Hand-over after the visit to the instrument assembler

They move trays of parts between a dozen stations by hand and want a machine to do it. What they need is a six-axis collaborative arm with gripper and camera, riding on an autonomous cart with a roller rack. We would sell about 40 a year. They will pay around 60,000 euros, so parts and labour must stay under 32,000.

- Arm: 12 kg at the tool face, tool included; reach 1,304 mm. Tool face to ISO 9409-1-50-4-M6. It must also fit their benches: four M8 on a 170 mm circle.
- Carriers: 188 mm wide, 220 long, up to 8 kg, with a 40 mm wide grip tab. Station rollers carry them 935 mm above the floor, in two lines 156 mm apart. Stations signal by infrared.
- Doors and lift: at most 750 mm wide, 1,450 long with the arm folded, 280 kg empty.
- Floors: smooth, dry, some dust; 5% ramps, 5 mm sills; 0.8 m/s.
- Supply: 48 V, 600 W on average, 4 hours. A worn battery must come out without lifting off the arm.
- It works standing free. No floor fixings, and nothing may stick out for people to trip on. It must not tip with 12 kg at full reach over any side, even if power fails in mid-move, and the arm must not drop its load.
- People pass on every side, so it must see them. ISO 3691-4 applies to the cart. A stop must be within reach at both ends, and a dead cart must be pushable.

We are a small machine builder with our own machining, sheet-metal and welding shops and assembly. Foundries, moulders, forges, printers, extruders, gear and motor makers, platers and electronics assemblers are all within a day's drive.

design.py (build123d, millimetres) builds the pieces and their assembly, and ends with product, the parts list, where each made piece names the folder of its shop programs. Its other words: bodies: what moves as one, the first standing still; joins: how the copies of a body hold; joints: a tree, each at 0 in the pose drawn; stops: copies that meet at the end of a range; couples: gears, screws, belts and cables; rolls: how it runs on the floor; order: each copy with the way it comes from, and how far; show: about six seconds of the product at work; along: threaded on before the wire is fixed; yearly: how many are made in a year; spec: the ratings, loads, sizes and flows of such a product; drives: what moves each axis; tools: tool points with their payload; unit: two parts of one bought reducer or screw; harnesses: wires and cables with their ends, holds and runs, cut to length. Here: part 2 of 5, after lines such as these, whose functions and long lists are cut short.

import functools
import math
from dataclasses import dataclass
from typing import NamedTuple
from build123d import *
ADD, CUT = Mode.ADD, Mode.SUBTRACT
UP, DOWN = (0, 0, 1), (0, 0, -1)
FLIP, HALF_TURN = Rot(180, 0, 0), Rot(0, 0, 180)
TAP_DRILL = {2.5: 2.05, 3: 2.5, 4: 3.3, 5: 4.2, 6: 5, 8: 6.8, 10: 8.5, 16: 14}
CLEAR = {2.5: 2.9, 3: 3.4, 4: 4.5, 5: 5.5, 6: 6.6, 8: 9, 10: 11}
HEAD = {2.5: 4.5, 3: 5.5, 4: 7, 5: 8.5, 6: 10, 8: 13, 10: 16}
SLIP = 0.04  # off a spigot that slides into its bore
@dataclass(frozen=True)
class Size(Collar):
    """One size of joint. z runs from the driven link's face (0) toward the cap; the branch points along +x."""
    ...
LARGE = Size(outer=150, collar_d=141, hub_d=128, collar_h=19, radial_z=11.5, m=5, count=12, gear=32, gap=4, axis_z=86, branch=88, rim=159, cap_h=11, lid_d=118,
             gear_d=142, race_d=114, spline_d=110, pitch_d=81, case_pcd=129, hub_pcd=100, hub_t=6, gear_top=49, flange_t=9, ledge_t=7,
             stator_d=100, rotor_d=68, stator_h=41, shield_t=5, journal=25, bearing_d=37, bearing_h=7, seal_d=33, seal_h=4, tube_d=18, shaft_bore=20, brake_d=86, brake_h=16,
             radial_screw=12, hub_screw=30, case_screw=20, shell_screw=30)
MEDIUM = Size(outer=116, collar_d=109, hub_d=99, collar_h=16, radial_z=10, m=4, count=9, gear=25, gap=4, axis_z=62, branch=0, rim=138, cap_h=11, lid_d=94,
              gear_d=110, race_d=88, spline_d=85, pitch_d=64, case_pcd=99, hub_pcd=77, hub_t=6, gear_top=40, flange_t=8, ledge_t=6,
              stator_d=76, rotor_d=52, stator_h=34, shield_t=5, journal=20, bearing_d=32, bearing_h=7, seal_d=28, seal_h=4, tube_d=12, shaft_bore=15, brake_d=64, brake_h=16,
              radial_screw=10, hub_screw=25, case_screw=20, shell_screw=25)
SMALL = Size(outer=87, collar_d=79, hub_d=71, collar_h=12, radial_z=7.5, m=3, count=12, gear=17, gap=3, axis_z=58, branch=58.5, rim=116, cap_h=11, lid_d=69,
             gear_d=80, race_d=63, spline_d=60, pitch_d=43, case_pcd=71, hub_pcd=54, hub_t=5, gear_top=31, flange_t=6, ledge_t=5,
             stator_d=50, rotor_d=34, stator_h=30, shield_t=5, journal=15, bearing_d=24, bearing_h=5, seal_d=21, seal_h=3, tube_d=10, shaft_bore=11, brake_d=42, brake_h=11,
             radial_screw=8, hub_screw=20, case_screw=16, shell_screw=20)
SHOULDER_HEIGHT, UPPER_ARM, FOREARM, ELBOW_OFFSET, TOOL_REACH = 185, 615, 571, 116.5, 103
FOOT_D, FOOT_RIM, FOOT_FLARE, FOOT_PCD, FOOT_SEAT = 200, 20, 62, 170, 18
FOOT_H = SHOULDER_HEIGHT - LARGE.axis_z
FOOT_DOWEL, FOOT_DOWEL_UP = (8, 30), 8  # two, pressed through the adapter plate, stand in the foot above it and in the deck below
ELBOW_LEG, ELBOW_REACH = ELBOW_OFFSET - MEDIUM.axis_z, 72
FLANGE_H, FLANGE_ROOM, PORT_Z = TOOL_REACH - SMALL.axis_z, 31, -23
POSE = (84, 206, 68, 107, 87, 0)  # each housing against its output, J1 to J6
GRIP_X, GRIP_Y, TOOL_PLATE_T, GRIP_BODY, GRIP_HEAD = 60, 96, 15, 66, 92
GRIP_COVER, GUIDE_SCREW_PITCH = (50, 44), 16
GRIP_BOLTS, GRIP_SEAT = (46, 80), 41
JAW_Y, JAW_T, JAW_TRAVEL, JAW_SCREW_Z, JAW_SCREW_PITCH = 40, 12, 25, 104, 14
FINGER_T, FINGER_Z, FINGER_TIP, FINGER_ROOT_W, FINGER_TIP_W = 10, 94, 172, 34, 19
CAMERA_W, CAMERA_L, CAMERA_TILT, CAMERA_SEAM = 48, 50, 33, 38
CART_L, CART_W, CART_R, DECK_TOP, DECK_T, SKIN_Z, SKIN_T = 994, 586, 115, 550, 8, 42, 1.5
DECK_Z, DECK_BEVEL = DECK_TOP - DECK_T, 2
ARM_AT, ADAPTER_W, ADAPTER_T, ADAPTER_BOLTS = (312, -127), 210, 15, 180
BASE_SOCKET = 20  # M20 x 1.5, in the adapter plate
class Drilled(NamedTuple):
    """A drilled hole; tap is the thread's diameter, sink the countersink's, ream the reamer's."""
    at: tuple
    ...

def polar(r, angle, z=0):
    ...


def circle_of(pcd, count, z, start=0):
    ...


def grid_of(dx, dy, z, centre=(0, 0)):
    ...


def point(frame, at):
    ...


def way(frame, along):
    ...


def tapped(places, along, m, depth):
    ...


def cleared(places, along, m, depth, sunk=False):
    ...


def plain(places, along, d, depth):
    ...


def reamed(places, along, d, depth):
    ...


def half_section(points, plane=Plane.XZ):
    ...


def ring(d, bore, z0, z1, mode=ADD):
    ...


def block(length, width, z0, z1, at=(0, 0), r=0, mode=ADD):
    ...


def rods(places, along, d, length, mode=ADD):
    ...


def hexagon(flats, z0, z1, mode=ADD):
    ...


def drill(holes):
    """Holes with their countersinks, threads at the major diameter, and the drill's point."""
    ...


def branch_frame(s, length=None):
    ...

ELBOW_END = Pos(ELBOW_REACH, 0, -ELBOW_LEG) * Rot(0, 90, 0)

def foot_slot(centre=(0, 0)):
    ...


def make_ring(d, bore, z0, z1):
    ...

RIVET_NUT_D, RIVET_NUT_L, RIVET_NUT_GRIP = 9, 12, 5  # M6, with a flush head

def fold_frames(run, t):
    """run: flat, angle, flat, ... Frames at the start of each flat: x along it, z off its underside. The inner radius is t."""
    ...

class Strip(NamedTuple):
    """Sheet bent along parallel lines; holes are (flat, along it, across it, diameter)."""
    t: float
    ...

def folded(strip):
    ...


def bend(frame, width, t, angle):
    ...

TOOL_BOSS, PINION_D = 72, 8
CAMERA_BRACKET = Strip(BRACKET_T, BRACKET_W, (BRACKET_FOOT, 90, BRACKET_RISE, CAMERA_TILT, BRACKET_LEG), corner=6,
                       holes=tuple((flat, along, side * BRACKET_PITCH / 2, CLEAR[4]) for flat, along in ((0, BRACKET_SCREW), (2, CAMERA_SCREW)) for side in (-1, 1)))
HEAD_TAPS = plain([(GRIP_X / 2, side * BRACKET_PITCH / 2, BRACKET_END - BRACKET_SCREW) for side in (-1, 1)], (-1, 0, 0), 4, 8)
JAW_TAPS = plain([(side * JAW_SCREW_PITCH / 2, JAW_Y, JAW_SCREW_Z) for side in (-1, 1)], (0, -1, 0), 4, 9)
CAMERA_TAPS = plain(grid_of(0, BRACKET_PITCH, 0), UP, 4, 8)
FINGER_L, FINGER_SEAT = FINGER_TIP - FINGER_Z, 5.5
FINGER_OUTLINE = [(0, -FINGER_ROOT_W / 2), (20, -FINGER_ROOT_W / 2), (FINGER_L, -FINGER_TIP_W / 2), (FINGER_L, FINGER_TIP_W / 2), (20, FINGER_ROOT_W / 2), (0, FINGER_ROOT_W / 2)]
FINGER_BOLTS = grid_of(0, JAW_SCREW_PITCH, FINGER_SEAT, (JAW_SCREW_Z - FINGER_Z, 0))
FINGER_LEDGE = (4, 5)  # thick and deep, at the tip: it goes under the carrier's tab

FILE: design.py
def make_gripper_body():
    with BuildPart() as body:
        block(GRIP_X, GRIP_Y, TOOL_PLATE_T, GRIP_BODY)
        chamfer(body.edges().filter_by(Axis.Z), 3)
        for side in (-1, 1):  # the seam round each side cover
            with BuildSketch(Plane((0, side * GRIP_Y / 2, (TOOL_PLATE_T + GRIP_BODY) / 2), x_dir=(1, 0, 0), z_dir=(0, -side, 0))):
                RectangleRounded(*GRIP_COVER, 3)
                RectangleRounded(GRIP_COVER[0] - 2, GRIP_COVER[1] - 2, 2, mode=CUT)
            extrude(amount=0.8, mode=CUT)
        rods(grid_of(*GRIP_BOLTS, GRIP_SEAT), DOWN, CLEAR[4], GRIP_SEAT, CUT)
        rods(grid_of(*GRIP_BOLTS, GRIP_SEAT), UP, 8, GRIP_BODY, CUT)
        drill(HEAD_TAPS)
    return body.part


def make_gripper_head():
    with BuildPart() as head:
        block(GRIP_X, GRIP_Y, GRIP_BODY, GRIP_HEAD)
        chamfer(head.edges().filter_by(Axis.Z), 3)
        block(32.1, GRIP_Y - 6, GRIP_HEAD - 12.05, GRIP_HEAD - 3.95, mode=CUT)  # the jaws' guide
        block(24.1, GRIP_Y - 6, GRIP_HEAD - 4, GRIP_HEAD, mode=CUT)
        block(3.9, GRIP_Y - 6, GRIP_HEAD - 3.95, GRIP_HEAD)
        ring(5.05, 0, GRIP_HEAD - 22.05, GRIP_HEAD - 12, CUT)
        rods(grid_of(*GRIP_BOLTS, GRIP_BODY), UP, 8, GRIP_HEAD, CUT)
        heads = [at for pitches in (1, 3) for at in grid_of(GRIP_BOLTS[0], pitches * GUIDE_SCREW_PITCH, GRIP_HEAD - 2)]  # of the screws along the jaws' guide
        rods(heads, UP, 6.5, 2, CUT)
        rods(heads, UP, HEAD[3], 1.7)
    return head.part


def make_gripper_jaw():
    with BuildPart() as jaw:
        block(11.9, GRIP_Y - 6 - JAW_TRAVEL, GRIP_HEAD - 12, GRIP_HEAD - 4, at=(10.05, JAW_TRAVEL / 2))  # its rack
        block(10, JAW_T, GRIP_HEAD - 4, GRIP_HEAD + 0.2, at=(7, JAW_Y - JAW_T / 2))
        block(24, JAW_T, GRIP_HEAD + 0.2, JAW_SCREW_Z + 8, at=(0, JAW_Y - JAW_T / 2))
        drill(JAW_TAPS)
    return jaw.part


def make_gripper_pinion():
    """On the motor's shaft, between the jaws' racks"""
    with BuildPart() as pinion:
        ring(PINION_D, 0, GRIP_HEAD - 12, GRIP_HEAD - 4)
        ring(5, 0, GRIP_HEAD - 22, GRIP_HEAD - 12)
    return pinion.part


def finger_plan():
    with BuildSketch() as plan:
        Polygon(*FINGER_OUTLINE, align=None)
        fillet(plan.vertices(), 2)
    return plan.sketch


def make_finger():
    with BuildPart() as finger:
        extrude(finger_plan(), FINGER_T)
        block(FINGER_LEDGE[0], FINGER_TIP_W - 4, -FINGER_LEDGE[1], 0, at=(FINGER_L - FINGER_LEDGE[0] / 2, 0))
        rods(FINGER_BOLTS, UP, 8, FINGER_T, CUT)
        rods(FINGER_BOLTS, DOWN, CLEAR[4], FINGER_T, CUT)
    return finger.part


def make_camera_bracket():
    return folded(CAMERA_BRACKET)


def make_camera():
    with BuildPart() as camera:
        block(CAMERA_W, CAMERA_W, 0, CAMERA_L, r=8)
        fillet(camera.edges().filter_by(Axis.Z, reverse=True), 4)
        block(CAMERA_W - 12, CAMERA_W - 12, CAMERA_L - 1, CAMERA_L, r=5, mode=CUT)
        ring(20, 16, CAMERA_L - 1, CAMERA_L)
        with BuildSketch(Plane.XY.offset(CAMERA_SEAM)):  # the seam behind its front cover
            Rectangle(CAMERA_W + 2, CAMERA_W + 2)
            RectangleRounded(CAMERA_W - 1.6, CAMERA_W - 1.6, 7.2, mode=CUT)
        extrude(amount=0.8, mode=CUT)
        drill(CAMERA_TAPS)
    return camera.part


def make_port(thread, collar, height, length):
    """A panel socket or button: its collar stands on z = 0, its thread points down."""
    with BuildPart() as port:
        ring(thread, 0, -length, height)
        ring(collar, 0, 0, 2)
    return port.part


BASE_T, BASE_INSET = 15, 2
BALLAST, BALLAST_AT, BALLAST_BOLTS, BALLAST_COUNT = (250, 280), (-325, 0), (210, 240), 3  # plates as thick as the base, between the castors at the rack's end
TUBE, TUBE_WALL, TUBE_R = 40, 3, 4
POST_X, RAIL_Y, RAIL_L = 285, 250, 844
RAIL_Z, POST_L, CROSS_L = DECK_Z - TUBE / 2, DECK_Z - TUBE - SKIN_Z, 2 * RAIL_Y - TUBE
BEAM_X, CROSS_X = (ARM_AT[0] - ADAPTER_BOLTS / 2, ARM_AT[0] + ADAPTER_BOLTS / 2), (-400, -120)
DECK_SCREW_X = (-262, -87, 87, 262)
DECK_SCREWS = [(x, y, DECK_TOP) for x in DECK_SCREW_X for y in (-RAIL_Y, RAIL_Y)]
CABLE_HOLE, GROMMET_D, GROMMET_BORE = (305, 127), 40, 34
SPARE_TAPS = [(-386, -118), (-321, -196)]
CASTER_AT, CASTER_D, CASTER_W, CASTER_H, CASTER_TRAIL, CASTER_BOLTS, CASTER_WELL = (386, 218), 75, 25, 100, 18, (46, 46), 132  # as far into the corners as they can swivel
CASTER_TWIN, CASTER_STEM = 44, (32, 50)  # between a castor's two wheels; the stem that holds the motor of its lock
WHEEL_D, WHEEL_W, WHEEL_Y, AXLE_D = 200, 50, 245, 22
# Each swing arm is a rocker with a drive wheel on one end and a castor on the other; the castors under the arm are fixed to the frame.
SWING_T, SWING_Y, SWING_L, SWING, SWING_BOSS, GEARBOX_PILOT, GEARBOX_PCD = 25, 186, 160, 3, 48, 60, 76
PIVOT_Z, PIVOT_D, PIVOT_M, PIVOT_BUSH, BUSH_PRESS, PIVOT_POST = 74, 20, 16, 25, 0.045, (40, 25, 54)
DROOP_STOP, DROOP_X, CASTER_PAD = (20, 25, 5), 85, (107, 84, 10)  # a stop each side of the pivot
SLEEVE_D, SLEEVE_BORE = 16, 11  # the sleeves in the arm's beams
CRUSH_L = 42  # stands out of the beam, clear of its weld
BATTERY, BATTERY_X, STRAP_BOLTS = (146, 460, 212), 182, (50, 496)  # it slides in between wheel and post, 7 clear of the post's weld
SHELF_Z, SHELF_T, SHELF_LIP, SHELF_SCREW, SHELF_SHIM = 270, 2, 30, 18, 1.6  # it passes the posts freely, and washers fill the gap
SHELF_TOP, SHELF_L, SHELF_W = SHELF_Z + SHELF_T, 2 * POST_X + TUBE, CROSS_L - 2 * SHELF_SHIM
SHELF_HOLES = [(30, -20), (-140, 92), (-140, 148)]  # for the pack's and each motor's cables
SHELF_UNITS = {"Wheel driver-1": ((40, 120), (150, 100, 40)), "Computer-1": ((170, -110), (130, 180, 55)), "Brake chopper-1": ((220, 132), (80, 100, 40))}  # place, size
DIN_AT, DIN_L, DIN_H, DIN_SCREWS = (-112, -130), 376, 7.5, 356  # EN 60715, 35 x 7.5
DIN_UNITS = {"Breaker": (54, 85, 68), "Contactor": (56, 85, 80), "Converter": (54, 90, 58), "Safety relay": (68, 100, 100)}  # width, depth, height
DIN_X = {"Breaker-1": 28, "Contactor-1": -38, "Contactor-2": -100, "Converter-1": -164, "Safety relay-1": -242}
TIE_MOUNT_H = 4.5
TIE_MOUNTS = {"computer supply": [(-90, -54, 0), (40, -54, 0)], "stop 2": [(x, 42, 180) for x in (250, 110, -30, -160)], "scanner 2": [(x, 18, 180) for x in (280, 130, -10, -140)],
              "reset": [*((x, 213, 180) for x in (235, 80, -60, -200)), (-264, 110, -90)], "key": [(x, -4, 180) for x in (290, 115)],
              "scan data 1": [(-290, 30, 90), (-290, 130, 90), *((x, 197, 0) for x in (-170, -30, 105)), (148, 150, -90)],
              "lamp 1": [(x, -196, 0) for x in (-230, -95, 40)], "lamp 2": [(285, 110, -90)], "release": [(215, 57, 180)], "caster lock 3": [(280, -150, 90)]}  # x, y, heading
BEAM_TIE = (BEAM_X[0], 0, DECK_Z - TUBE)  # for the charging cable
ENDS = (Location(), HALF_TURN)

# ---- Skin
SEAM_X, SEAM_GAP, FLANGE_W = 325, 1.5, 22
SHELL_SCREWS = [(-353.5, -281), (-353.5, 281), (-485, -150), (-485, 150)]
SHELL_FEET = [(-335, -281), (-335, 281), *SHELL_SCREWS[2:]]  # clear of the castors
SHELL_TABS, FOOT_TABS = ([(screws[0][0], -CART_W / 2, 90, length), (screws[0][0], CART_W / 2, -90, length), (-CART_L / 2, 0, 0, 340)]
                         for screws, length in ((SHELL_SCREWS, 44), (SHELL_FEET, 20)))  # middle, the way inward, length
WINDOW, WINDOW_R, WINDOW_Z, WINDOW_LAP, WINDOW_T = (306, 170), 28, 297, 12, 5
PANEL_T, PANEL_ROW, PANEL_DEPTH = 2, 40, 35  # the service panel fills the opening at the arm's end
PANEL_PORTS = {"Charge socket": (-40, 30), "Key switch": (30, 22), "Reset button": (90, 22), "Release switch": (-110, 22)}  # across the cart, thread
# A scanner stands where the lines of side and end meet, at two opposite corners: each sees 270 degrees, 160 above the floor, through no pane
SCAN_Z, SCAN_R, SCAN_ANGLE, SCANNER_D, SCANNER_BASE, SCANNER_H, SCAN_LEAD_Z, SCAN_HOLE, SCANNER_BOLTS = 100, 163, 45, 80, 45, 81, 32, 26, (40, 40)
SCAN_AT = Pos(CART_R - CART_L / 2, CART_R - CART_W / 2, SCAN_Z) * Rot(0, 0, 180 + SCAN_ANGLE)  # on the corner's axis, x outward
# Its steel mount is levelled on three studs in a lobe of the base plate. A steel guard on the lobe's edge takes knocks, and touches neither
MOUNT_T, MOUNT_W, MOUNT_GAP, MOUNT_STUD, MOUNT_STUDS, THIN_NUT = 5, 76, 2, 80, [(-27, 0, 0), (7, -29, 0), (7, 29, 0)], 4
LOBE_R, LOBE_AT = SCANNER_D / 2 + MOUNT_GAP, SCAN_AT * Pos(SCAN_R, 0, -SCAN_Z)
GUARD_T, GUARD_LEG, GUARD_SCREW, GUARD_H = 3, 54, 38, SCAN_Z + SCANNER_BASE - SKIN_Z + BASE_T
STOP_Y, STOP_Z, STOP_HOLE, STOP_WELL = -115, 465, 66, 22
LAMP, LAMP_ANGLE, LAMP_Z = (58, 24), 48, 487
LATCH, LATCH_HOLE, LATCH_X, LATCH_Z = (102, 126), (88, 112), 204, 470
DOOR_L, DOOR_H, DOOR_PIN_X, DOOR_PIN_Y = 2 * (SEAM_X - SEAM_GAP), DECK_Z - SKIN_Z - SEAM_GAP, 130, 279
STRIKER, LATCH_BITE, BUMPER = (60, 4, 12), 5, (16, 7)  # the foam bumper is squeezed by 2, with about 10 N

# ---- Rack
PROFILE, RACK_W, RACK_H, RACK_AT, FLOOR_T, FLOOR_LIP = 20, 310, 356, (-301, 99), 4, 18
RACK_PITCH, RACK_RAIL, RACK_Z = RACK_W - PROFILE, RACK_W - 2 * PROFILE, DECK_TOP + FLOOR_T
SHEET_H, SHEET_T, SHEET_SCREWS = 303, 1.5, (47, 250)
RAIL_LEVELS = (RACK_H - PROFILE / 2, RACK_H - PROFILE)  # of the cross rails and of the side rails
ROD_Z, ROD_D, CLAMP_Y = 203, 10, (-50, 75)
GUIDE_T, GUIDE_FOOT, GUIDE_H, GUIDE_Y, GUIDE_SCREW = 3, 42, {"near": 44, "far": 34}, 96, 22
GUIDES = {"near": (-320, 156), "far": (-230, 160)}  # from and to, along the cart, from the rack's middle
TRACK, TRACK_Y, TRACK_W, TRACK_H, ROLLER_D, ROLLER_PITCH = (-245, 155), 78, 28, 20, 19, 25
SENSOR_X, SENSOR_RISE = (-185, -40), 50
END_STOP, END_STOP_Y, END_STOP_PITCH = (62, 56), 62, 36
GATE_AT, GATE_BAR_W, GATE_THREAD, GATE_BODY, GATE_NOSE, GATE_PIN, GATE_TOP, GATE_STROKE = (-76, -35), 50, 16, (26, 46), 12, 10, 35, 12  # it shuts in a carrier up to 225 long
CONTROLLER, CONTROLLER_TOP, CONTROLLER_BOLTS, CONTROLLER_LOCK = (266, 230, 195), (190, 230, 322), (200, 250), (62, 76)
FLOOR_BOLTS = (120, 290)
DATA_HEAD, DATA_HEAD_Y = (50, 40, 20), 20  # it faces its twin on the station, under the carrier's way
RACK_TIES = {"Rack rail-1": ((-RACK_W / 2, -112, RAIL_LEVELS[0]), (0, 1, 0), (-1, 0, 0)), "Rack rail-3": ((55, -RACK_W / 2, RAIL_LEVELS[1]), (1, 0, 0), (0, -1, 0)),
             "Rack upright-2": ((RACK_W / 2, -RACK_PITCH / 2 - PROFILE, 222), DOWN, (1, 0, 0))}  # each tie mount's place, the lead's way, and the way out of the face


def adapter_plan():
    with BuildSketch() as plan:
        RectangleRounded(ADAPTER_W, ADAPTER_W, 12)
    return plan.sketch


ADAPTER_HOLES = [*cleared(grid_of(ADAPTER_BOLTS, ADAPTER_BOLTS, ADAPTER_T), DOWN, 10, ADAPTER_T), *tapped(circle_of(FOOT_PCD, 4, ADAPTER_T, 45), DOWN, 8, ADAPTER_T + 3),
                 Drilled((0, 0, 0), UP, BASE_SOCKET - 1.5, ADAPTER_T + 6, BASE_SOCKET, ADAPTER_T + 3, pitch=1.5), *reamed(circle_of(FOOT_PCD, 2, ADAPTER_T), DOWN, FOOT_DOWEL[0], ADAPTER_T + 2)]


def make_adapter_plate():
    with BuildPart() as plate:
        extrude(adapter_plan(), ADAPTER_T)
        chamfer(plate.edges().group_by(Axis.Z)[-1], 2)
        drill(ADAPTER_HOLES)
    return plate.part


def both_ends(places, z):
    return [(end * x, end * y, z) for end in (1, -1) for x, y in places]


def pierce(places, d):
    with Locations(*[at[:2] for at in places]):
        Circle(d / 2, mode=CUT)


def deck_plan():
    with BuildSketch() as plan:
        RectangleRounded(CART_L, CART_W, CART_R)
        pierce([ARM_AT], 50)
        pierce([CABLE_HOLE], GROMMET_D)
        pierce(grid_of(ADAPTER_BOLTS, ADAPTER_BOLTS, 0, ARM_AT), CLEAR[10])
    return plan.sketch


def deck_holes():
    return [*cleared([(x, y, DECK_T) for x, y, _ in DECK_SCREWS], DOWN, 6, DECK_T, sunk=True), *cleared(both_ends(SHELL_SCREWS, DECK_T), DOWN, 4, DECK_T, sunk=True),
            *tapped(grid_of(*FLOOR_BOLTS, DECK_T, RACK_AT), DOWN, 5, DECK_T + 2), *tapped(grid_of(*CONTROLLER_BOLTS, DECK_T, RACK_AT), DOWN, 4, DECK_T + 2),
            *tapped([(x, y, DECK_T) for x, y in SPARE_TAPS], DOWN, 5, DECK_T + 2), *reamed([(ARM_AT[0] - FOOT_PCD / 2, ARM_AT[1], DECK_T)], DOWN, FOOT_DOWEL[0], DECK_T + 2)]


def plate_of(plan, t, holes=()):
    with BuildPart() as plate:
        extrude(plan, t)
        drill(holes)
    return plate.part


def make_deck():
    with BuildPart() as deck:
        extrude(deck_plan(), DECK_T)
        chamfer(deck.faces().sort_by(Axis.Z)[-1].outer_wire().edges(), DECK_BEVEL)
        extrude(foot_slot(ARM_AT), DECK_T, mode=CUT)
        drill(deck_holes())
    return deck.part


def lobe_plan(r, length):
    with BuildSketch() as plan:
        Rectangle(length, 2 * r, align=(Align.MAX, Align.CENTER))
        Circle(r)
    return plan.sketch


GUARD_SCREWS = [Plane((x, y, BASE_T / 2), z_dir=polar(1, heading)).location for x, y, heading in ((-GUARD_SCREW, -LOBE_R, -90), (LOBE_R, 0, 0), (-GUARD_SCREW, LOBE_R, 90))]  # on a lobe's edge, z outward


def base_plan():
    lobes = [end * LOBE_AT * lobe_plan(LOBE_R, SCAN_R) for end in ENDS]
    with BuildSketch() as plan:
        RectangleRounded(CART_L - 2 * BASE_INSET, CART_W - 2 * BASE_INSET, CART_R - BASE_INSET)
        add(lobes)
        with Locations(*grid_of(2 * CASTER_AT[0], 2 * CASTER_AT[1], 0)):
            SlotCenterToCenter(6, CASTER_WELL, mode=CUT)
        with Locations((0, -WHEEL_Y), (0, WHEEL_Y)):
            RectangleRounded(WHEEL_D - 6, WHEEL_W + 12, 8, mode=CUT)
    return plan.sketch


def base_holes():
    return [*tapped(both_ends(SHELL_FEET, BASE_T) + grid_of(2 * DOOR_PIN_X, 2 * DOOR_PIN_Y, BASE_T), DOWN, 5, BASE_T + 2),
            *tapped(grid_of(*STRAP_BOLTS, BASE_T, (BATTERY_X, 0)), DOWN, 6, BASE_T + 2),
            *tapped(grid_of(*BALLAST_BOLTS, BASE_T, BALLAST_AT), DOWN, 8, BASE_T + 2),
            *(hole for end in ENDS for at in GUARD_SCREWS for hole in tapped([point(end * LOBE_AT * at, (0, 0, 0))], way(end * LOBE_AT * at, DOWN), 6, 11)),
            *cleared([point(end * LOBE_AT, at) for end in ENDS for at in MOUNT_STUDS], UP, 8, BASE_T + 2)]


def make_base_plate():
    return plate_of(base_plan(), BASE_T, base_holes())


def ballast_plan():
    with BuildSketch() as plan:
        RectangleRounded(*BALLAST, 6)
        pierce(grid_of(*BALLAST_BOLTS, 0), CLEAR[8])
    return plan.sketch


def make_ballast_plate():
    return plate_of(ballast_plan(), BASE_T)


def rivet_nut_holes(places, along):
    return [Drilled(at, along, RIVET_NUT_D, TUBE_WALL + 1, sink=RIVET_NUT_D + 1) for at in places]


TUBE_HOLES = {  # each tube lies along x about its middle
    "post": rivet_nut_holes([(SHELF_Z + SHELF_SCREW - SKIN_Z - POST_L / 2, TUBE / 2, 0)], (0, -1, 0)),
    "rail": rivet_nut_holes([(x, 0, TUBE / 2) for x in DECK_SCREW_X], DOWN),
    "beam": [*cleared(grid_of(ADAPTER_BOLTS, 0, TUBE / 2, (ARM_AT[1], 0)), DOWN, 10, TUBE_WALL), *plain(grid_of(ADAPTER_BOLTS, 0, -TUBE / 2, (ARM_AT[1], 0)), UP, SLEEVE_D + 0.2, TUBE_WALL + 1)],
}


def frame_tube(length, holes=()):
    with BuildPart() as tube:
        with BuildSketch(Plane.YZ):
            RectangleRounded(TUBE, TUBE, TUBE_R)
            RectangleRounded(TUBE - 2 * TUBE_WALL, TUBE - 2 * TUBE_WALL, TUBE_R - TUBE_WALL, mode=CUT)
        extrude(amount=length / 2, both=True)
        drill(holes)
    return tube.part


def make_frame_post():
    return frame_tube(POST_L, TUBE_HOLES["post"])


def make_frame_rail():
    return frame_tube(RAIL_L, TUBE_HOLES["rail"])


def make_arm_beam():
    return frame_tube(CROSS_L, TUBE_HOLES["beam"])


def make_crush_sleeve():
    return make_ring(SLEEVE_D, SLEEVE_BORE, 0, CRUSH_L)


def make_cross_tube():
    return frame_tube(CROSS_L)


def make_tube_plug():
    with BuildPart() as plug:
        block(TUBE, TUBE, 0, 2, r=TUBE_R)
        block(TUBE - 2 * TUBE_WALL, TUBE - 2 * TUBE_WALL, -14, 0, r=TUBE_R - TUBE_WALL)
        block(TUBE - 4 * TUBE_WALL, TUBE - 4 * TUBE_WALL, -14, 0, mode=CUT)
    return plug.part


def make_striker():
    with BuildPart() as striker:
        Box(*STRIKER)
    return striker.part


BRIDGE_T, BRIDGE_TOP, CASTER_PLATE = 5, CASTER_WELL - 2, 64
CASTER_BRIDGE = Strip(BRIDGE_T, 2 * CASTER_AT[1] + CASTER_PLATE, (CASTER_H - SKIN_Z - BRIDGE_T, -90, BRIDGE_TOP, -90, CASTER_H - SKIN_Z - BRIDGE_T),
                      (*((1, x, y, CLEAR[6]) for side in (-1, 1) for x, y, _ in grid_of(*CASTER_BOLTS, 0, (BRIDGE_TOP / 2, side * CASTER_AT[1]))),
                       *((1, BRIDGE_TOP / 2, side * CASTER_AT[1], CASTER_STEM[0] + 1) for side in (-1, 1))))
TRAY_T, STRAP_T, STRAP_W, STRAP_FOOT, STRAP_LIP, PACK_PLAY = 2, 3, 80, 23, 30, 0.5
TRAY_FLOOR = BATTERY[0] + 2 * PACK_PLAY - 2 * TRAY_T
BATTERY_TRAY = Strip(TRAY_T, STRAP_BOLTS[1] + 24, (20, 90, TRAY_FLOOR, 90, 20), tuple((1, x, y, CLEAR[6]) for x, y, _ in grid_of(*STRAP_BOLTS, 0, (TRAY_FLOOR / 2, 0))), corner=4)
STRAP_END, PAD, PAD_GAP = BATTERY[1] / 2 + PACK_PLAY + 2 * STRAP_T + STRAP_FOOT, (25, 70, 3), 2
BATTERY_STRAP = Strip(STRAP_T, STRAP_W, (STRAP_FOOT, 90, BATTERY[2] + PAD_GAP - 3 * STRAP_T, -90, STRAP_LIP), corner=4,
                      holes=tuple((0, STRAP_END - STRAP_BOLTS[1] / 2, side * STRAP_BOLTS[0] / 2, CLEAR[6]) for side in (-1, 1)))


def make_caster_bridge():
    return folded(CASTER_BRIDGE)


def make_battery_tray():
    return folded(BATTERY_TRAY)


def make_battery_strap():
    return folded(BATTERY_STRAP)


def make_strap_pad():
    with BuildPart() as pad:
        block(*PAD[:2], -PAD[2], 0)
    return pad.part


def ear_holes(size, z, centre=(0, 0)):
    return grid_of(0, size[1] + 16, z, centre)


SHELF_NUTS = [*(hole for at, size in SHELF_UNITS.values() for hole in ear_holes(size, 0, at)), *grid_of(DIN_SCREWS, 0, 0, DIN_AT)]
CLINCH_HOLE = 5.4


def flange_on(frame, length, t, reach, holes):
    """A flange bent up at right angles from the edge at frame; holes are (from the bend's end, across, diameter)."""
    bend(frame, length, t, 90)
    with BuildSketch(Plane(frame * fold_frames((0, 90, 0), t)[1])) as flat:
        Rectangle(reach, length, align=(Align.MIN, Align.CENTER))
        for along, across, d in holes:
            pierce([(along, across)], d)
    extrude(flat.sketch, t)


def shelf_plan():
    with BuildSketch() as plan:
        Rectangle(SHELF_L, SHELF_W - 4 * SHELF_T)
        pierce(SHELF_HOLES, GROMMET_D)
        pierce(SHELF_NUTS, CLINCH_HOLE)
    return plan.sketch


def make_shelf():
    with BuildPart() as shelf:
        extrude(shelf_plan(), SHELF_T)
        for turn in (90, -90):
            flange_on(Rot(0, 0, turn) * Pos(SHELF_W / 2 - 2 * SHELF_T, 0, 0), SHELF_L, SHELF_T, SHELF_LIP - 2 * SHELF_T,
                      [(SHELF_SCREW - 2 * SHELF_T, x, CLEAR[6]) for x in (-POST_X, POST_X)])
    return shelf.part


END_FACE = Plane((-CART_L / 2, 0, 0), x_dir=(0, -1, 0), z_dir=(-1, 0, 0)).location  # y up, z outward
LAMP_AT = Pos(CART_R - CART_L / 2, CART_R - CART_W / 2, LAMP_Z) * Rot(0, 0, 180 + LAMP_ANGLE)  # on the corner's axis, x outward


def make_end_shell():
    with BuildPart() as shell:
        with BuildSketch(Plane.XY.offset(SKIN_Z)):
            RectangleRounded(CART_L, CART_W, CART_R)
            RectangleRounded(CART_L - 2 * SKIN_T, CART_W - 2 * SKIN_T, CART_R - SKIN_T, mode=CUT)
        extrude(amount=DECK_Z - SKIN_Z)
        split(bisect_by=Plane.YZ.offset(-SEAM_X), keep=Keep.BOTTOM)
        for tabs, z, outward in ((FOOT_TABS, SKIN_Z + 2 * SKIN_T, DOWN), (SHELL_TABS, DECK_Z - 2 * SKIN_T, UP)):
            for x, y, inward, length in tabs:
                root = Plane((x, y, z), x_dir=outward, z_dir=polar(1, inward))
                with BuildSketch(root):  # the wall ends at the bend, with a relief on each side
                    Rectangle(2 * SKIN_T, length, align=(Align.MIN, Align.CENTER))
                    with Locations((1, length / 2 + 1), (1, -length / 2 - 1)):
                        Rectangle(6, 2)
                extrude(amount=SKIN_T, mode=CUT)
                flange_on(root.location, length, SKIN_T, FLANGE_W - 2 * SKIN_T, [])
        rods([(x, y, SKIN_Z) for x, y in SHELL_FEET], UP, CLEAR[5], SKIN_T, CUT)
        rods([(x, y, DECK_Z) for x, y in SHELL_SCREWS], DOWN, CLINCH_HOLE, SKIN_T, CUT)
        with BuildSketch(Plane(END_FACE)):
            with Locations((0, WINDOW_Z)):
                RectangleRounded(*WINDOW, WINDOW_R)
            with Locations((-STOP_Y, STOP_Z)):
                Circle(STOP_HOLE / 2)
        extrude(amount=-SKIN_T, mode=CUT)
        with BuildSketch(Plane(LAMP_AT * Plane.YZ.offset(CART_R).location)):
            RectangleRounded(*LAMP, 6)
        extrude(amount=-10, mode=CUT)
        rods([point(SCAN_AT, (CART_R - 5, 0, SCAN_LEAD_Z))], way(SCAN_AT, (1, 0, 0)), SCAN_HOLE, 10, CUT)
    return shell.part

def make_skin_grommet():
    with BuildPart() as grommet:
        rods([(CART_R - 8, 0, 0)], (1, 0, 0), SCAN_HOLE + 5, 12)
        ring(2 * CART_R + 3, 2 * (CART_R - SKIN_T) - 3, -SCAN_HOLE, SCAN_HOLE, Mode.INTERSECT)
        ring(2 * CART_R, 2 * (CART_R - SKIN_T), -SCAN_HOLE, SCAN_HOLE, CUT)
        rods([(CART_R - 2.8, 0, 0)], (1, 0, 0), SCAN_HOLE - 0.4, 3.2)
        rods([(CART_R - 8, 0, 0)], (1, 0, 0), SCAN_HOLE - 4, 12, CUT)
    return grommet.part


MOUNT_LEG = SCAN_R + MOUNT_W / 2 - CART_R - MOUNT_GAP - 2 * MOUNT_T
SCANNER_MOUNT = Strip(MOUNT_T, MOUNT_W, (MOUNT_LEG, 90, SCANNER_H + MOUNT_GAP - 2 * MOUNT_T, 90, MOUNT_LEG), corner=MOUNT_W / 2 - 2,
                      holes=(*((0, x, y, CLEAR[4]) for x, y, _ in grid_of(*SCANNER_BOLTS, 0, (MOUNT_W / 2, 0))), (1, SCAN_LEAD_Z - MOUNT_T, 0, SCAN_HOLE + 2)))
MOUNT_TAPS = tapped([(MOUNT_W / 2 - x, y, 0) for x, y, _ in MOUNT_STUDS], UP, 8, MOUNT_T + 3)


def make_scanner_mount():
    """Floor, back and roof, from the floor's nose"""
    strip = folded(SCANNER_MOUNT)
    with BuildPart() as mount:
        add(strip)
        drill(MOUNT_TAPS)
    return mount.part


def make_scanner_guard():
    with BuildPart() as guard:
        extrude(lobe_plan(LOBE_R + GUARD_T, GUARD_LEG), GUARD_H)
        extrude(lobe_plan(LOBE_R, GUARD_LEG), GUARD_H, mode=CUT)
        for at in GUARD_SCREWS:
            rods([point(at, (0, 0, -1))], way(at, UP), CLEAR[6], GUARD_T + 2, CUT)
    return guard.part


def make_mount_stud():
    with BuildPart() as stud:
        ring(8, 0, -MOUNT_STUD, 0)
        chamfer(stud.edges().filter_by(GeomType.CIRCLE), 0.6)
    return stud.part


def make_door():
    """In the plane of its outer face: x along the cart, y up from its foot, z inward."""
    with BuildPart() as door:
        with BuildSketch():
            with Locations((0, 2 * SKIN_T)):
                Rectangle(DOOR_L, DOOR_H - 2 * SKIN_T, align=(Align.CENTER, Align.MIN))
            with Locations((-LATCH_X, LATCH_Z - SKIN_Z), (LATCH_X, LATCH_Z - SKIN_Z)):
                RectangleRounded(*LATCH_HOLE, 4, mode=CUT)
        extrude(amount=SKIN_T)
        flange_on(Pos(0, 2 * SKIN_T, 0) * Rot(0, 0, -90), DOOR_L, SKIN_T, DOOR_FLANGE, [])
        for x in (-DOOR_PIN_X, DOOR_PIN_X):
            flange_on(Pos(x, 2 * SKIN_T, 0) * Rot(0, 0, -90), DOOR_LUG[0], SKIN_T, DOOR_LUG[1], [])
            rods([(x, 0, CART_W / 2 - DOOR_PIN_Y)], (0, 1, 0), DOOR_HOLE, SKIN_T, CUT)
    return door.part


DOOR_FLANGE, DOOR_LUG, DOOR_HOLE = 9, (36, 20), 10.5  # the flange ends 11 short of wheel and posts; two lugs drop over screw heads in the base plate


def window_plan():
    with BuildSketch() as plan:
        RectangleRounded(WINDOW[0] + 2 * WINDOW_LAP, WINDOW[1] + 2 * WINDOW_LAP, WINDOW_R + WINDOW_LAP)
    return plan.sketch


def make_window():
    return plate_of(window_plan(), WINDOW_T)


def panel_plan():
    outline = window_plan()
    with BuildSketch() as plan:
        add(outline)
        for across, d in PANEL_PORTS.values():
            pierce([(across, PANEL_ROW)], d + 0.5)
    return plan.sketch


def make_service_panel():
    return plate_of(panel_plan(), PANEL_T)


def make_panel_port(name):
    d = PANEL_PORTS[name][1]
    return make_port(d, d + 8, 8, PANEL_DEPTH)


def make_panel_nut(name):
    d = PANEL_PORTS[name][1]
    return make_ring(d + 8, d, -PANEL_T - 6, -PANEL_T)


def make_stop_well():
    """The black cup in which the stop button lies sunk."""
    r = STOP_HOLE / 2 - 0.2
    with BuildPart() as well:
        revolve(half_section([(11.2, -STOP_WELL), (r - 4, -STOP_WELL), (r - 2.5, 2), (r + 4, 2), (r + 5, 0), (r, 0), (r, -STOP_WELL - 3), (11.2, -STOP_WELL - 3)]), Axis.Z)
    return well.part


def make_stop_button():
    with BuildPart() as button:
        ring(40, 0, 16, 28)
        fillet(button.edges().sort_by(Axis.Z)[-1], 3)
        ring(29, 0, 0, 16)
        ring(22, 0, -16, 0)  # IEC 60947-5-1, 22 mm
        block(15, 15, -40, -16)
    return button.part


def make_status_lamp():
    with BuildPart() as lamp:
        with BuildSketch(Plane.YZ.offset(CART_R - 16)):
            RectangleRounded(LAMP[0] + 14, LAMP[1] + 14, 6)
        extrude(amount=16)
        Cylinder(CART_R - SKIN_T - 0.1, 60, mode=Mode.INTERSECT)
        with BuildSketch(Plane.YZ.offset(CART_R - 16)):
            RectangleRounded(LAMP[0] - 1.5, LAMP[1] - 1, 6)
        extrude(amount=17)
        Cylinder(CART_R + 0.5, 60, mode=Mode.INTERSECT)
    return lamp.part


STRIKER_Y, STRIKER_Z = RAIL_Y + 8, DECK_Z - TUBE - STRIKER[2] / 2


def make_latch():
    """A slam latch: y up, z outward from the door's face. Its sprung bolt catches behind the striker, and a bumper on the rail keeps it there."""
    under, behind = STRIKER_Z - STRIKER[2] / 2 - LATCH_Z, STRIKER_Y - STRIKER[1] / 2 - CART_W / 2
    with BuildPart() as latch:
        block(*LATCH, 0, 3, r=5)
        chamfer(latch.edges().group_by(Axis.Z)[-1], 1.5)
        block(*LATCH_HOLE, -18, 0, r=4)
        block(78, 102, -15, 3, r=5, mode=CUT)
        for side in (-1, 1):  # barbs behind the door
            x = side * LATCH_HOLE[0] / 2
            extrude(half_section([(x, -SKIN_T), (x + side * 0.5, -SKIN_T), (x, -6)]), 20, both=True)
        bolt = [(under - 5, -18), (under - 2, -18), (under - 2, behind), (under + LATCH_BITE, behind), (under - 2, behind - 12), (under - 5, behind - 12)]
        extrude(half_section(bolt, Plane.YZ), 15, both=True)
    return latch.part


def make_latch_paddle():
    with BuildPart() as paddle:
        block(70, 70, -2, 2, at=(0, 13), r=4)
        block(50, 10, -15, -2, at=(0, 42))
    return paddle.part


def make_grommet(t):
    with BuildPart() as grommet:
        ring(GROMMET_D + 6, GROMMET_BORE, -t - 1.5, 1.5)
        ring(GROMMET_D + 6, GROMMET_D, -t, 0, CUT)
    return grommet.part


# ---- Running gear
PIVOT_AT, PAD_TOP = (-SWING_L, PIVOT_Z - WHEEL_D / 2, 0), CASTER_H + CASTER_PAD[2] - WHEEL_D / 2
SWING_TAIL = [(-265, -SWING_BOSS), (-298, PAD_TOP), (-350, PAD_TOP), (-350, PAD_TOP + 34), (-275, PAD_TOP + 34), (-245, 0)]


def swing_plan():
    """About the wheel's axle, y up: the pivot lies at -x, and beyond it the tail rises over the castor."""
    with BuildSketch() as plan:
        Polygon((0, 0), *SWING_TAIL[::-1], (0, -SWING_BOSS), align=None)
        fillet(plan.vertices().filter_by_position(Axis.X, -300, -SWING_L), 12)
        Circle(SWING_BOSS)
        fillet(plan.vertices().sort_by_distance((-SWING_BOSS, 0, 0))[0], 20)
    return plan.sketch


GEARBOX_TAPS = plain(circle_of(GEARBOX_PCD, 4, 0, 45), DOWN, 6, 12)
PIVOT_TAP = tapped([(0, -PIVOT_POST[1] / 2, PIVOT_Z - SKIN_Z)], (0, 1, 0), PIVOT_M, PIVOT_POST[1] + 4)
PAD_HOLES = cleared(grid_of(*CASTER_BOLTS, CASTER_PAD[2]), DOWN, 6, CASTER_PAD[2])
AXLE_END = WHEEL_Y - SWING_Y + 12
AXLE_TAP = plain([(0, 0, AXLE_END)], DOWN, 8, 20)


def make_swing_arm():
    with BuildPart() as arm:
        extrude(swing_plan(), SWING_T)
        ring(GEARBOX_PILOT, 0, 0, SWING_T, CUT)
        rods([PIVOT_AT], UP, PIVOT_BUSH, SWING_T, CUT)
        rods([hole.at for hole in GEARBOX_TAPS], UP, CLEAR[6], SWING_T, CUT)
    return arm.part


def pad_plan():
    with BuildSketch() as plan:
        with Locations(((CASTER_PAD[0] - CASTER_PLATE) / 2, 0)):
            RectangleRounded(*CASTER_PAD[:2], 5)
        pierce([(0, 0)], CASTER_STEM[0] + 1)
    return plan.sketch


def make_caster_pad():
    return plate_of(pad_plan(), CASTER_PAD[2], PAD_HOLES)


def make_pivot_post():
    with BuildPart() as post:
        block(*PIVOT_POST[:2], 0, PIVOT_POST[2])
        drill(PIVOT_TAP)
    return post.part


def make_pivot_bolt():
    with BuildPart() as bolt:
        ring(PIVOT_M, 0, -22, 0)
        ring(PIVOT_D - SLIP, 0, 0, SWING_T + 2.4)
        ring(30, 0, SWING_T + 2.4, SWING_T + 16)
        hexagon(10, SWING_T + 9, SWING_T + 16, CUT)
    return bolt.part


def make_pivot_bush():
    with BuildPart() as bush:
        ring(PIVOT_BUSH + BUSH_PRESS, PIVOT_D, 2.1, SWING_T + 2.1)
        ring(32, PIVOT_D, 0.1, 2.1)
    return bush.part


def make_droop_stop():
    with BuildPart() as stop:
        block(*DROOP_STOP[:2], -DROOP_STOP[2] / 2, DROOP_STOP[2] / 2)
    return stop.part


def make_wheel_motor():
    """z runs outward from the gearbox's face."""
    with BuildPart() as motor:
        ring(90, 0, -60, 0)
        block(80, 80, -180, -60, r=10)
        block(70, 14, -178, -174, at=(-65, 0), r=6)  # the brake's hand release, reached through the door
        ring(GEARBOX_PILOT - SLIP, 0, 0, 12)
        ring(30.1, 0, -30, 12, CUT)
        drill(GEARBOX_TAPS)
    return motor.part


def make_wheel_shaft():
    with BuildPart() as shaft:
        ring(30, 0, -29.9, WHEEL_Y - SWING_Y - WHEEL_W / 2)
        ring(AXLE_D - SLIP, 0, 0, AXLE_END)
        block(6, 6, AXLE_END - 32, AXLE_END - 2, at=(AXLE_D / 2 - 0.5, 0))  # DIN 6885 key
        drill(AXLE_TAP)
    return shaft.part


def make_drive_wheel():
    z0, z1 = WHEEL_Y - SWING_Y - WHEEL_W / 2, WHEEL_Y - SWING_Y + WHEEL_W / 2
    with BuildPart() as wheel:
        ring(WHEEL_D, 0, z0, z1)
        fillet(wheel.edges().filter_by(GeomType.CIRCLE), 6)
        ring(WHEEL_D - 50, 0, AXLE_END + 1, z1, CUT)
        ring(AXLE_D, 0, z0, z1, CUT)
        block(6, 6.04, z0, z1, at=(AXLE_D / 2 - 0.2, 0), mode=CUT)
    return wheel.part


CASTER_TAPS = plain(grid_of(*CASTER_BOLTS, CASTER_H), DOWN, 6, 8)


def make_caster_plate():
    """The motor in its stem locks swivel and wheels together, and stays as it is left; the knob frees them by hand."""
    top = CASTER_H + CASTER_STEM[1]
    with BuildPart() as plate:
        block(CASTER_PLATE, CASTER_PLATE, CASTER_H - 8, CASTER_H, r=8)
        ring(CASTER_STEM[0], 0, CASTER_H, top)
        block(4, 18, top, top + 10, at=(-4, 0), r=1.5)
        ring(20, 0, CASTER_H - 20, CASTER_H - 8)
        ring(28, 0, CASTER_H - 23, CASTER_H - 20)
        drill(CASTER_TAPS)
    return plate.part


def make_caster_fork():
    with BuildPart() as fork:
        blade = [(-30, CASTER_H - 14), (28, CASTER_H - 14), (10 - CASTER_TRAIL, CASTER_D / 2 - 9), (-12 - CASTER_TRAIL, CASTER_D / 2 - 9)]
        extrude(half_section(blade), (CASTER_TWIN - CASTER_W) / 2 - 0.2, both=True)
        ring(28.4, 0, CASTER_H - 23.2, CASTER_H, CUT)
        ring(62, 20.1, CASTER_H - 19.9, CASTER_H - 8.1)
        rods([(-CASTER_TRAIL, -(CASTER_TWIN + CASTER_W) / 2, CASTER_D / 2)], (0, 1, 0), 10, CASTER_TWIN + CASTER_W)
        for side in (-1, 1):
            rods([(-CASTER_TRAIL, side * (CASTER_TWIN + CASTER_W) / 2, CASTER_D / 2)], (0, -side, 0), 16, 2.8)
    return fork.part


def make_caster_wheel():
    with BuildPart() as wheel:
        ring(CASTER_D, 0, -CASTER_W / 2, CASTER_W / 2)
        fillet(wheel.edges().filter_by(GeomType.CIRCLE), 4)
        ring(10.1, 0, -CASTER_W / 2, CASTER_W / 2, CUT)
        ring(18, 0, CASTER_W / 2 - 3, CASTER_W / 2, CUT)
    return wheel.part


# ---- Bought electrics
def make_battery():
    """It stands on two skids, and has a sunk handle in its near end."""
    with BuildPart() as battery:
        block(*BATTERY[:2], 2, BATTERY[2])
        chamfer(battery.edges(), 4)
        for x in (-32, 32):
            block(20, BATTERY[1] - 10, 0, 2, at=(x, 0), r=4)
        block(100, 60, 110, 180, at=(0, -BATTERY[1] / 2), r=6, mode=CUT)
        block(100, 10, 140, 160, at=(0, 5 - BATTERY[1] / 2))
    return battery.part


def eared_case(size):
    block(*size[:2], 0, size[2], r=4)
    block(40, size[1] + 30, 0, 2, r=4)
    rods(ear_holes(size, 0), UP, CLEAR[4], 2, CUT)


def make_finned_unit(size):
    with BuildPart() as unit:
        eared_case(size)
        with BuildSketch(Plane.XY.offset(size[2])):
            with GridLocations(10, 0, 6, 1):
                Rectangle(5, size[1] - 30)
        extrude(amount=-6, mode=CUT)
    return unit.part


SCANNER_TAPS = plain(grid_of(*SCANNER_BOLTS, 0), UP, 4, 10)


def make_scanner():
    r = SCANNER_D / 2
    with BuildPart() as scanner:
        revolve(half_section([(0, 0), (r - 4, 0), (r, 4), (r, SCANNER_BASE), (r - 9, SCANNER_BASE), (r, SCANNER_H - 6), (r, SCANNER_H), (0, SCANNER_H)]), Axis.Z)
        block(r + 1, 36, 8, SCANNER_BASE, at=(-r / 2, 0))
        drill(SCANNER_TAPS)
    return scanner.part


def make_tie_mount():
    with BuildPart() as mount:
        block(19, 19, 0, 1.5, r=2)
        block(9, 5, 1.5, TIE_MOUNT_H)
        block(5, 5, 1.5, TIE_MOUNT_H - 1.2, mode=CUT)
    return mount.part


def make_bore_mount():
    """A four-way tie mount whose back fits a bore along x."""
    with BuildPart() as mount:
        block(12, 12, 0, 1.5, r=2)
        rods([(-8, 0, SMALL.throat / 2)], (1, 0, 0), SMALL.throat, 16, Mode.INTERSECT)
        block(8, 8, 1.5, TIE_MOUNT_H)
        for size in ((4, 8), (8, 4)):
            block(*size, 1.5, TIE_MOUNT_H - 1.2, mode=CUT)
    return mount.part


def make_din_rail():
    with BuildPart() as rail:
        block(DIN_L, 27, 0, DIN_H)
        block(DIN_L, 35, DIN_H - 1, DIN_H)
        block(DIN_L, 25, 1, DIN_H, mode=CUT)
        rods(grid_of(DIN_SCREWS, 0, 0), UP, CLEAR[4], 1, CUT)
    return rail.part


def make_din_unit(name):
    width, depth, height = DIN_UNITS[name]
    with BuildPart() as unit:
        block(width, depth, -4, height - 14)
        block(width, 36, height - 14, height)
        block(width, 35, -4, 0, mode=CUT)
    return unit.part


# ---- Rack
def profile_outline():
    """20 x 20 with four 6 slots."""
    side = [(10, -9), (10, -3), (8.2, -3), (8.2, -5.5), (6.6, -5.5), (4, -2.9), (4, 2.9), (6.6, 5.5), (8.2, 5.5), (8.2, 3), (10, 3), (10, 9)]
    return [(x * c - y * s, x * s + y * c) for c, s in ((1, 0), (0, 1), (-1, 0), (0, -1)) for x, y in side]


def across(levels, along, d):
    return plain([(-along[0] * PROFILE / 2, -along[1] * PROFILE / 2, z) for z in levels], along, d, PROFILE + 1)


PROFILE_HOLES = {
    "post": [*tapped([(0, 0, 0)], UP, 5, 14), *across([RAIL_LEVELS[0], *SHEET_SCREWS], (0, 1, 0), CLEAR[5]), *across([ROD_Z], (0, 1, 0), ROD_D + 0.1),
             *across(RAIL_LEVELS[1:], (1, 0, 0), CLEAR[5])],
    "upright": across(SHEET_SCREWS, (0, 1, 0), CLEAR[5]),
    "rail": [*tapped([(0, 0, 0)], UP, 5, 14), *tapped([(0, 0, RACK_RAIL)], DOWN, 5, 14)],
}


def profile_bar(length, holes):
    with BuildPart() as bar:
        with BuildSketch():
            Polygon(*profile_outline(), align=None)
            Circle(TAP_DRILL[5] / 2, mode=CUT)
        extrude(amount=length)
        drill(holes)
    return bar.part


def make_rack_post():
    return profile_bar(RACK_H, PROFILE_HOLES["post"])


def make_rack_upright():
    return profile_bar(SHEET_H, PROFILE_HOLES["upright"])


def make_rack_rail():
    return profile_bar(RACK_RAIL, PROFILE_HOLES["rail"])


ROD_TAP = tapped([(0, 0, RACK_W)], DOWN, 5, 14)  # a screw through the far sheet holds it


def make_rack_rod():
    with BuildPart() as rod:
        ring(ROD_D, 0, 0, RACK_W)
        drill(ROD_TAP)
    return rod.part


def floor_plan():
    with BuildSketch() as plan:
        with Locations((-FLOOR_LIP / 2, 0)):
            RectangleRounded(RACK_W + FLOOR_LIP, RACK_W, 3)
    return plan.sketch


def floor_holes():
    return [*cleared(grid_of(RACK_PITCH, RACK_PITCH, 0), UP, 5, FLOOR_T, sunk=True), *cleared(grid_of(*FLOOR_BOLTS, FLOOR_T), DOWN, 5, FLOOR_T),
            *cleared(grid_of(*CONTROLLER_BOLTS, FLOOR_T), DOWN, 4, FLOOR_T)]


def make_rack_floor():
    return plate_of(floor_plan(), FLOOR_T, floor_holes())


def sheet_plan(far=False):
    with BuildSketch() as plan:
        RectangleRounded(RACK_W, SHEET_H, 2, align=(Align.CENTER, Align.MIN))
        pierce([(side * RACK_PITCH / 2, z) for side in (-1, 1) for z in SHEET_SCREWS] + [(RACK_PITCH / 2, ROD_Z)] * far, CLEAR[5])
    return plan.sketch


def make_near_sheet():
    return plate_of(sheet_plan(), SHEET_T)


def make_far_sheet():
    return plate_of(sheet_plan(far=True), SHEET_T)


def guide_strip(name):
    """Its foot points away from the track; across runs against x on the near side and with it on the far side."""
    (x0, x1), sign = GUIDES[name], -1 if name == "near" else 1
    stations = (-RACK_PITCH / 2, RACK_PITCH / 2) if name == "far" else (-RACK_PITCH / 2, RACK_PITCH / 2, *(x + dx for x in SENSOR_X for dx in (-10, 10)))
    return Strip(GUIDE_T, x1 - x0, (GUIDE_FOOT, 90, GUIDE_H[name]), tuple((0, GUIDE_SCREW, sign * (x - (x0 + x1) / 2), CLEAR[5]) for x in stations), corner=14)


SENSOR_BRACKET = Strip(GUIDE_T, 40, (17, 90, SENSOR_RISE + 16), ((0, 9, -10, CLEAR[5]), (0, 9, 10, CLEAR[5]), (1, SENSOR_RISE, 0, 12.5)), corner=2)  # the sensor's nose stays 3 behind the guide's face


def make_near_guide():
    return folded(guide_strip("near"))


def make_far_guide():
    return folded(guide_strip("far"))


def make_sensor_bracket():
    return folded(SENSOR_BRACKET)


def make_roller_track():
    length, middle = TRACK[1] - TRACK[0], sum(TRACK) / 2
    rollers = [x for x in range(TRACK[0] + 20, TRACK[1], ROLLER_PITCH) if abs(abs(x) - RACK_PITCH / 2) > 14]
    with BuildPart() as track:
        block(length, TRACK_W, 0, TRACK_H, at=(middle, 0))
        block(length, TRACK_W - 3, GUIDE_T, TRACK_H, at=(middle, 0), mode=CUT)
        rods([(x, -10, TRACK_H - 4) for x in rollers], (0, 1, 0), ROLLER_D, 20)
        rods([(x, -TRACK_W / 2 - 1, TRACK_H - 4) for x in rollers], (0, 1, 0), 4, TRACK_W + 2)
        rods(grid_of(RACK_PITCH, 0, 0), UP, CLEAR[5], GUIDE_T, CUT)
    return track.part


def end_stop_plan():
    with BuildSketch() as plan:
        with Locations((0, (END_STOP[1] - PROFILE) / 2)):
            RectangleRounded(*END_STOP, 5)
        pierce(grid_of(END_STOP_PITCH, 0, 0), CLEAR[5])
    return plan.sketch


def make_end_stop():
    return plate_of(end_stop_plan(), GUIDE_T)


def gate_bar_plan():
    with BuildSketch() as plan:
        RectangleRounded(RACK_W - 2, GATE_BAR_W, 4)
        pierce(grid_of(RACK_PITCH, 0, 0), CLEAR[5])
        pierce([(GATE_AT[0], 0)], GATE_THREAD + 0.3)
    return plan.sketch


def make_gate_bar():
    return plate_of(gate_bar_plan(), GUIDE_T)


def make_gate_solenoid():
    """Its own spring holds the pin up behind the carrier; the coil draws it under the rollers while the cart is docked."""
    with BuildPart() as solenoid:
        ring(GATE_BODY[0], 0, -GATE_BODY[1], 0)
        ring(GATE_THREAD, 0, 0, GATE_NOSE)
        ring(GATE_PIN + 0.1, 0, -10, GATE_NOSE, CUT)
        ring(GATE_PIN + 3.1, 0, -28 - GATE_STROKE, -10, CUT)
    return solenoid.part


def make_gate_pin():
    with BuildPart() as pin:
        ring(GATE_PIN, 0, -10, GATE_TOP)
        chamfer(pin.edges().sort_by(Axis.Z)[-1], 0.5)
        ring(GATE_PIN + 3, 0, -28, -10)
    return pin.part


def make_slot_nut():
    with BuildPart() as nut:
        extrude(half_section([(-5.2, 0), (5.2, 0), (5.2, -1.5), (3.2, -3.5), (-3.2, -3.5), (-5.2, -1.5)]), 5, both=True)
        ring(5, 0, -4, 0, CUT)
    return nut.part


def make_sensor():
    with BuildPart() as sensor:
        ring(12, 0, -12, 26)
        hexagon(17, 0, 4)
        ring(7, 0, 26, 34)
    return sensor.part


def make_data_head():
    """Hands READY and DONE to the station by infrared light. About the line of its screws: y up, z outward"""
    middle = (PROFILE - DATA_HEAD[1]) / 2
    with BuildPart() as head:
        block(*DATA_HEAD[:2], 0, DATA_HEAD[2], at=(0, middle), r=3)
        block(36, 14, DATA_HEAD[2] - 1, DATA_HEAD[2], at=(0, middle - 8), r=2, mode=CUT)
        rods(grid_of(END_STOP_PITCH, 0, 0), UP, CLEAR[5], GUIDE_T, CUT)
        rods(grid_of(END_STOP_PITCH, 0, GUIDE_T), UP, 10.5, DATA_HEAD[2], CUT)
    return head.part


def make_rod_clamp():
    """A cross clamp with a wing screw and a short stop pin; z runs along the rod."""
    with BuildPart() as clamp:
        ring(24, 0, -9, 9)
        ring(24, 18, -4.5, 4.5, CUT)
        rods([(-12, 11, 0)], (1, 0, 0), 6, 62)
        rods([(0, 0, 0)], (-1, 0, 0), 8, 20)
        block(5, 34, -2, 2, at=(-20, 0), r=2)
        ring(ROD_D, 0, -9, 9, CUT)
    return clamp.part


def make_controller():
    with BuildPart() as case:
        block(*CONTROLLER[:2], 0, CONTROLLER[2], r=6)
        block(*CONTROLLER_TOP[:2], 0, CONTROLLER_TOP[2], at=((CONTROLLER[0] - CONTROLLER_TOP[0]) / 2, 0), r=6)
        block(CONTROLLER_BOLTS[0] + 20, CONTROLLER_BOLTS[1] + 16, 0, 2, r=4)
        for z in (30, 110):
            block(16, CONTROLLER[1] - 20, z, z + 16, at=(-CONTROLLER[0] / 2, 0), r=4)
        rods([(-CONTROLLER[0] / 2, *CONTROLLER_LOCK)], (-1, 0, 0), 22, 4)
        rods([(-CONTROLLER[0] / 2 - 1, *CONTROLLER_LOCK)], (-1, 0, 0), 14, 3, CUT)
        with BuildSketch(Plane.XZ.offset(CONTROLLER[1] / 2)):  # louvres
            with Locations(((CONTROLLER[0] - CONTROLLER_TOP[0]) / 2, CONTROLLER_TOP[2] - 20)):
                with GridLocations(15, 0, 11, 1):
                    SlotOverall(26, 5, rotation=90)
        extrude(amount=-2, mode=CUT)
        rods(grid_of(*CONTROLLER_BOLTS, 0), UP, CLEAR[4], 2, CUT)
    return case.part


# ---- What lies on the deck
KEYBOARD, KEYBOARD_SLOPE = (118, 274, 15), 5
PENDANT, PENDANT_RIB, COIL_D, COIL_TURNS, COIL_CABLE = (200, 130), 8, 130, 4, 10


def make_keyboard_base():
    with BuildPart() as base:
        with BuildSketch():
            RectangleRounded(KEYBOARD[0] - 10, KEYBOARD[1] - 10, 6)
        with BuildSketch(Plane(Pos(0, 0, KEYBOARD[2]) * Rot(0, KEYBOARD_SLOPE, 0))):
            RectangleRounded(*KEYBOARD[:2], 8)
        loft()
        for y, width in ((70, 56), (0, 24), (-45, 30), (-90, 16)):
            block(16, width, 6, 13, at=(-KEYBOARD[0] / 2, y), mode=CUT)
    return base.part


def make_keyboard_top():
    with BuildPart() as top:
        block(*KEYBOARD[:2], 0, 2, r=8)
        with BuildSketch(Plane.XY.offset(2)):
            with GridLocations(18, 18.5, 6, 14):
                Rectangle(15, 15.5)
        extrude(amount=1.5)
    return top.part


def make_gamepad():
    with BuildPart() as pad:
        block(126, 56, 6, 40, r=24)
        fillet(pad.edges().filter_by(Axis.Z, reverse=True), 9)
        for side in (-1, 1):
            grip = Plane((side * 64, -58, 15), z_dir=(-side * 16, 56, 8))
            with BuildSketch(Plane(grip.origin, x_dir=grip.z_dir, z_dir=grip.x_dir)):
                with BuildLine():
                    nose = CenterArc((0, 0), 15, 180, -85)
                    Polyline(nose @ 1, (52, 19), (64, 0), nose @ 0)
                make_face()
            revolve(axis=Axis(grip.origin, grip.z_dir))
        block(60, 36, 0, 10, at=(0, 2), r=8)
        rods(grid_of(44, 0, 12, (0, -28)), UP, 34, 29)
        rods(grid_of(44, 0, 41, (0, -28)), UP, 8, 7)
        rods(grid_of(44, 0, 48, (0, -28)), UP, 18, 4)
        rods([(-42, 2, 36)], UP, 26, 9)
        rods([(42 + x, 2 + y, 36) for x, y, _ in circle_of(22, 4, 0)], UP, 10, 9)
    return pad.part


def make_soft_box(size, z0, z1, r, edge):
    with BuildPart() as box:
        block(*size, z0, z1, r=r)
        fillet(box.edges().filter_by(Axis.Z, reverse=True), edge)
    return box.part


def make_pendant():
    with BuildPart() as pendant:
        block(*PENDANT, 0, 48, r=16)
        chamfer(pendant.edges().group_by(Axis.Z)[0], 8)
        block(PENDANT[0] - 40, PENDANT[1] - 50, 46, 48, at=(0, 8), r=3, mode=CUT)
        with BuildSketch():  # the ribbed grip
            with GridLocations(PENDANT_RIB, PENDANT[1], 21, 2):
                Rectangle(3, 2)
            with GridLocations(PENDANT[0], PENDANT_RIB, 2, 12):
                Rectangle(2, 3)
        extrude(amount=24, mode=CUT)
        rods([(x, 16 - PENDANT[1] / 2, 48) for x in range(-75, 76, 25)], UP, 12, 1.5)
    return pendant.part


def make_pendant_bumper():
    with BuildPart() as bumper:
        block(PENDANT[0] + 8, PENDANT[1] + 8, 26, 46, r=20)
        block(*PENDANT, 26, 46, r=16, mode=CUT)
    return bumper.part


def make_pendant_lead():
    with BuildPart() as coil:
        with BuildSketch(Plane.XZ):
            with Locations(*[(COIL_D / 2 + 3 * (k % 2), COIL_CABLE * (0.5 + 0.9 * k)) for k in range(COIL_TURNS)]):
                Circle(COIL_CABLE / 2)
        revolve(axis=Axis.Z)
    return coil.part


# ---- Where everything stands
class Joint(NamedTuple):
    name: str
    size: Size
    at: Location  # of its housing
    out: Location  # of its output
    housing: str
    link: str
    cap: str
    slant: float
    body: str
    driven: str

    def all(self, part, count=1):
        """Its copies of a part that joints of its size share."""
        first = count * [j.name for j in JOINTS if j.size is self.size].index(self.name)
        return [f"{part} {self.size.gear}-{first + k + 1}" for k in range(count)]

    def one(self, part):
        if self.size is LARGE and part in ("Brake", "Brake disc", "Brake hub"):  # the base has a weaker brake than the shoulder
            return f"{part} {self.size.gear}-1" if self.name == "shoulder" else f"Light {part.lower()} {self.size.gear}-1"
        return self.all(part)[0]


ADAPTER = Pos(*ARM_AT, DECK_TOP)
OUT1 = ADAPTER * Pos(0, 0, ADAPTER_T + FOOT_H)
AT1 = OUT1 * Rot(0, 0, POSE[0])
OUT2 = AT1 * branch_frame(LARGE)
AT2 = OUT2 * Rot(0, 0, POSE[1])
UPPER_COLLAR = AT2 * branch_frame(LARGE)
AT3 = AT2 * Pos(UPPER_ARM, 0, LARGE.axis_z - MEDIUM.axis_z) * HALF_TURN
OUT3 = AT3 * Rot(0, 0, POSE[2])
FORE_COLLAR = OUT3 * ELBOW_END
AT4 = OUT3 * Pos(FOREARM, 0, SMALL.axis_z - ELBOW_LEG) * Rot(0, 180, 0)
OUT4 = AT4 * Rot(0, 0, POSE[3])
AT5 = OUT4 * branch_frame(SMALL).inverse()
OUT5 = AT5 * Rot(0, 0, POSE[4])
AT6 = OUT5 * branch_frame(SMALL).inverse()
OUT6 = AT6 * Rot(0, 0, POSE[5])
TOOL = OUT6 * Pos(0, 0, -FLANGE_H) * Rot(0, 180, 0)
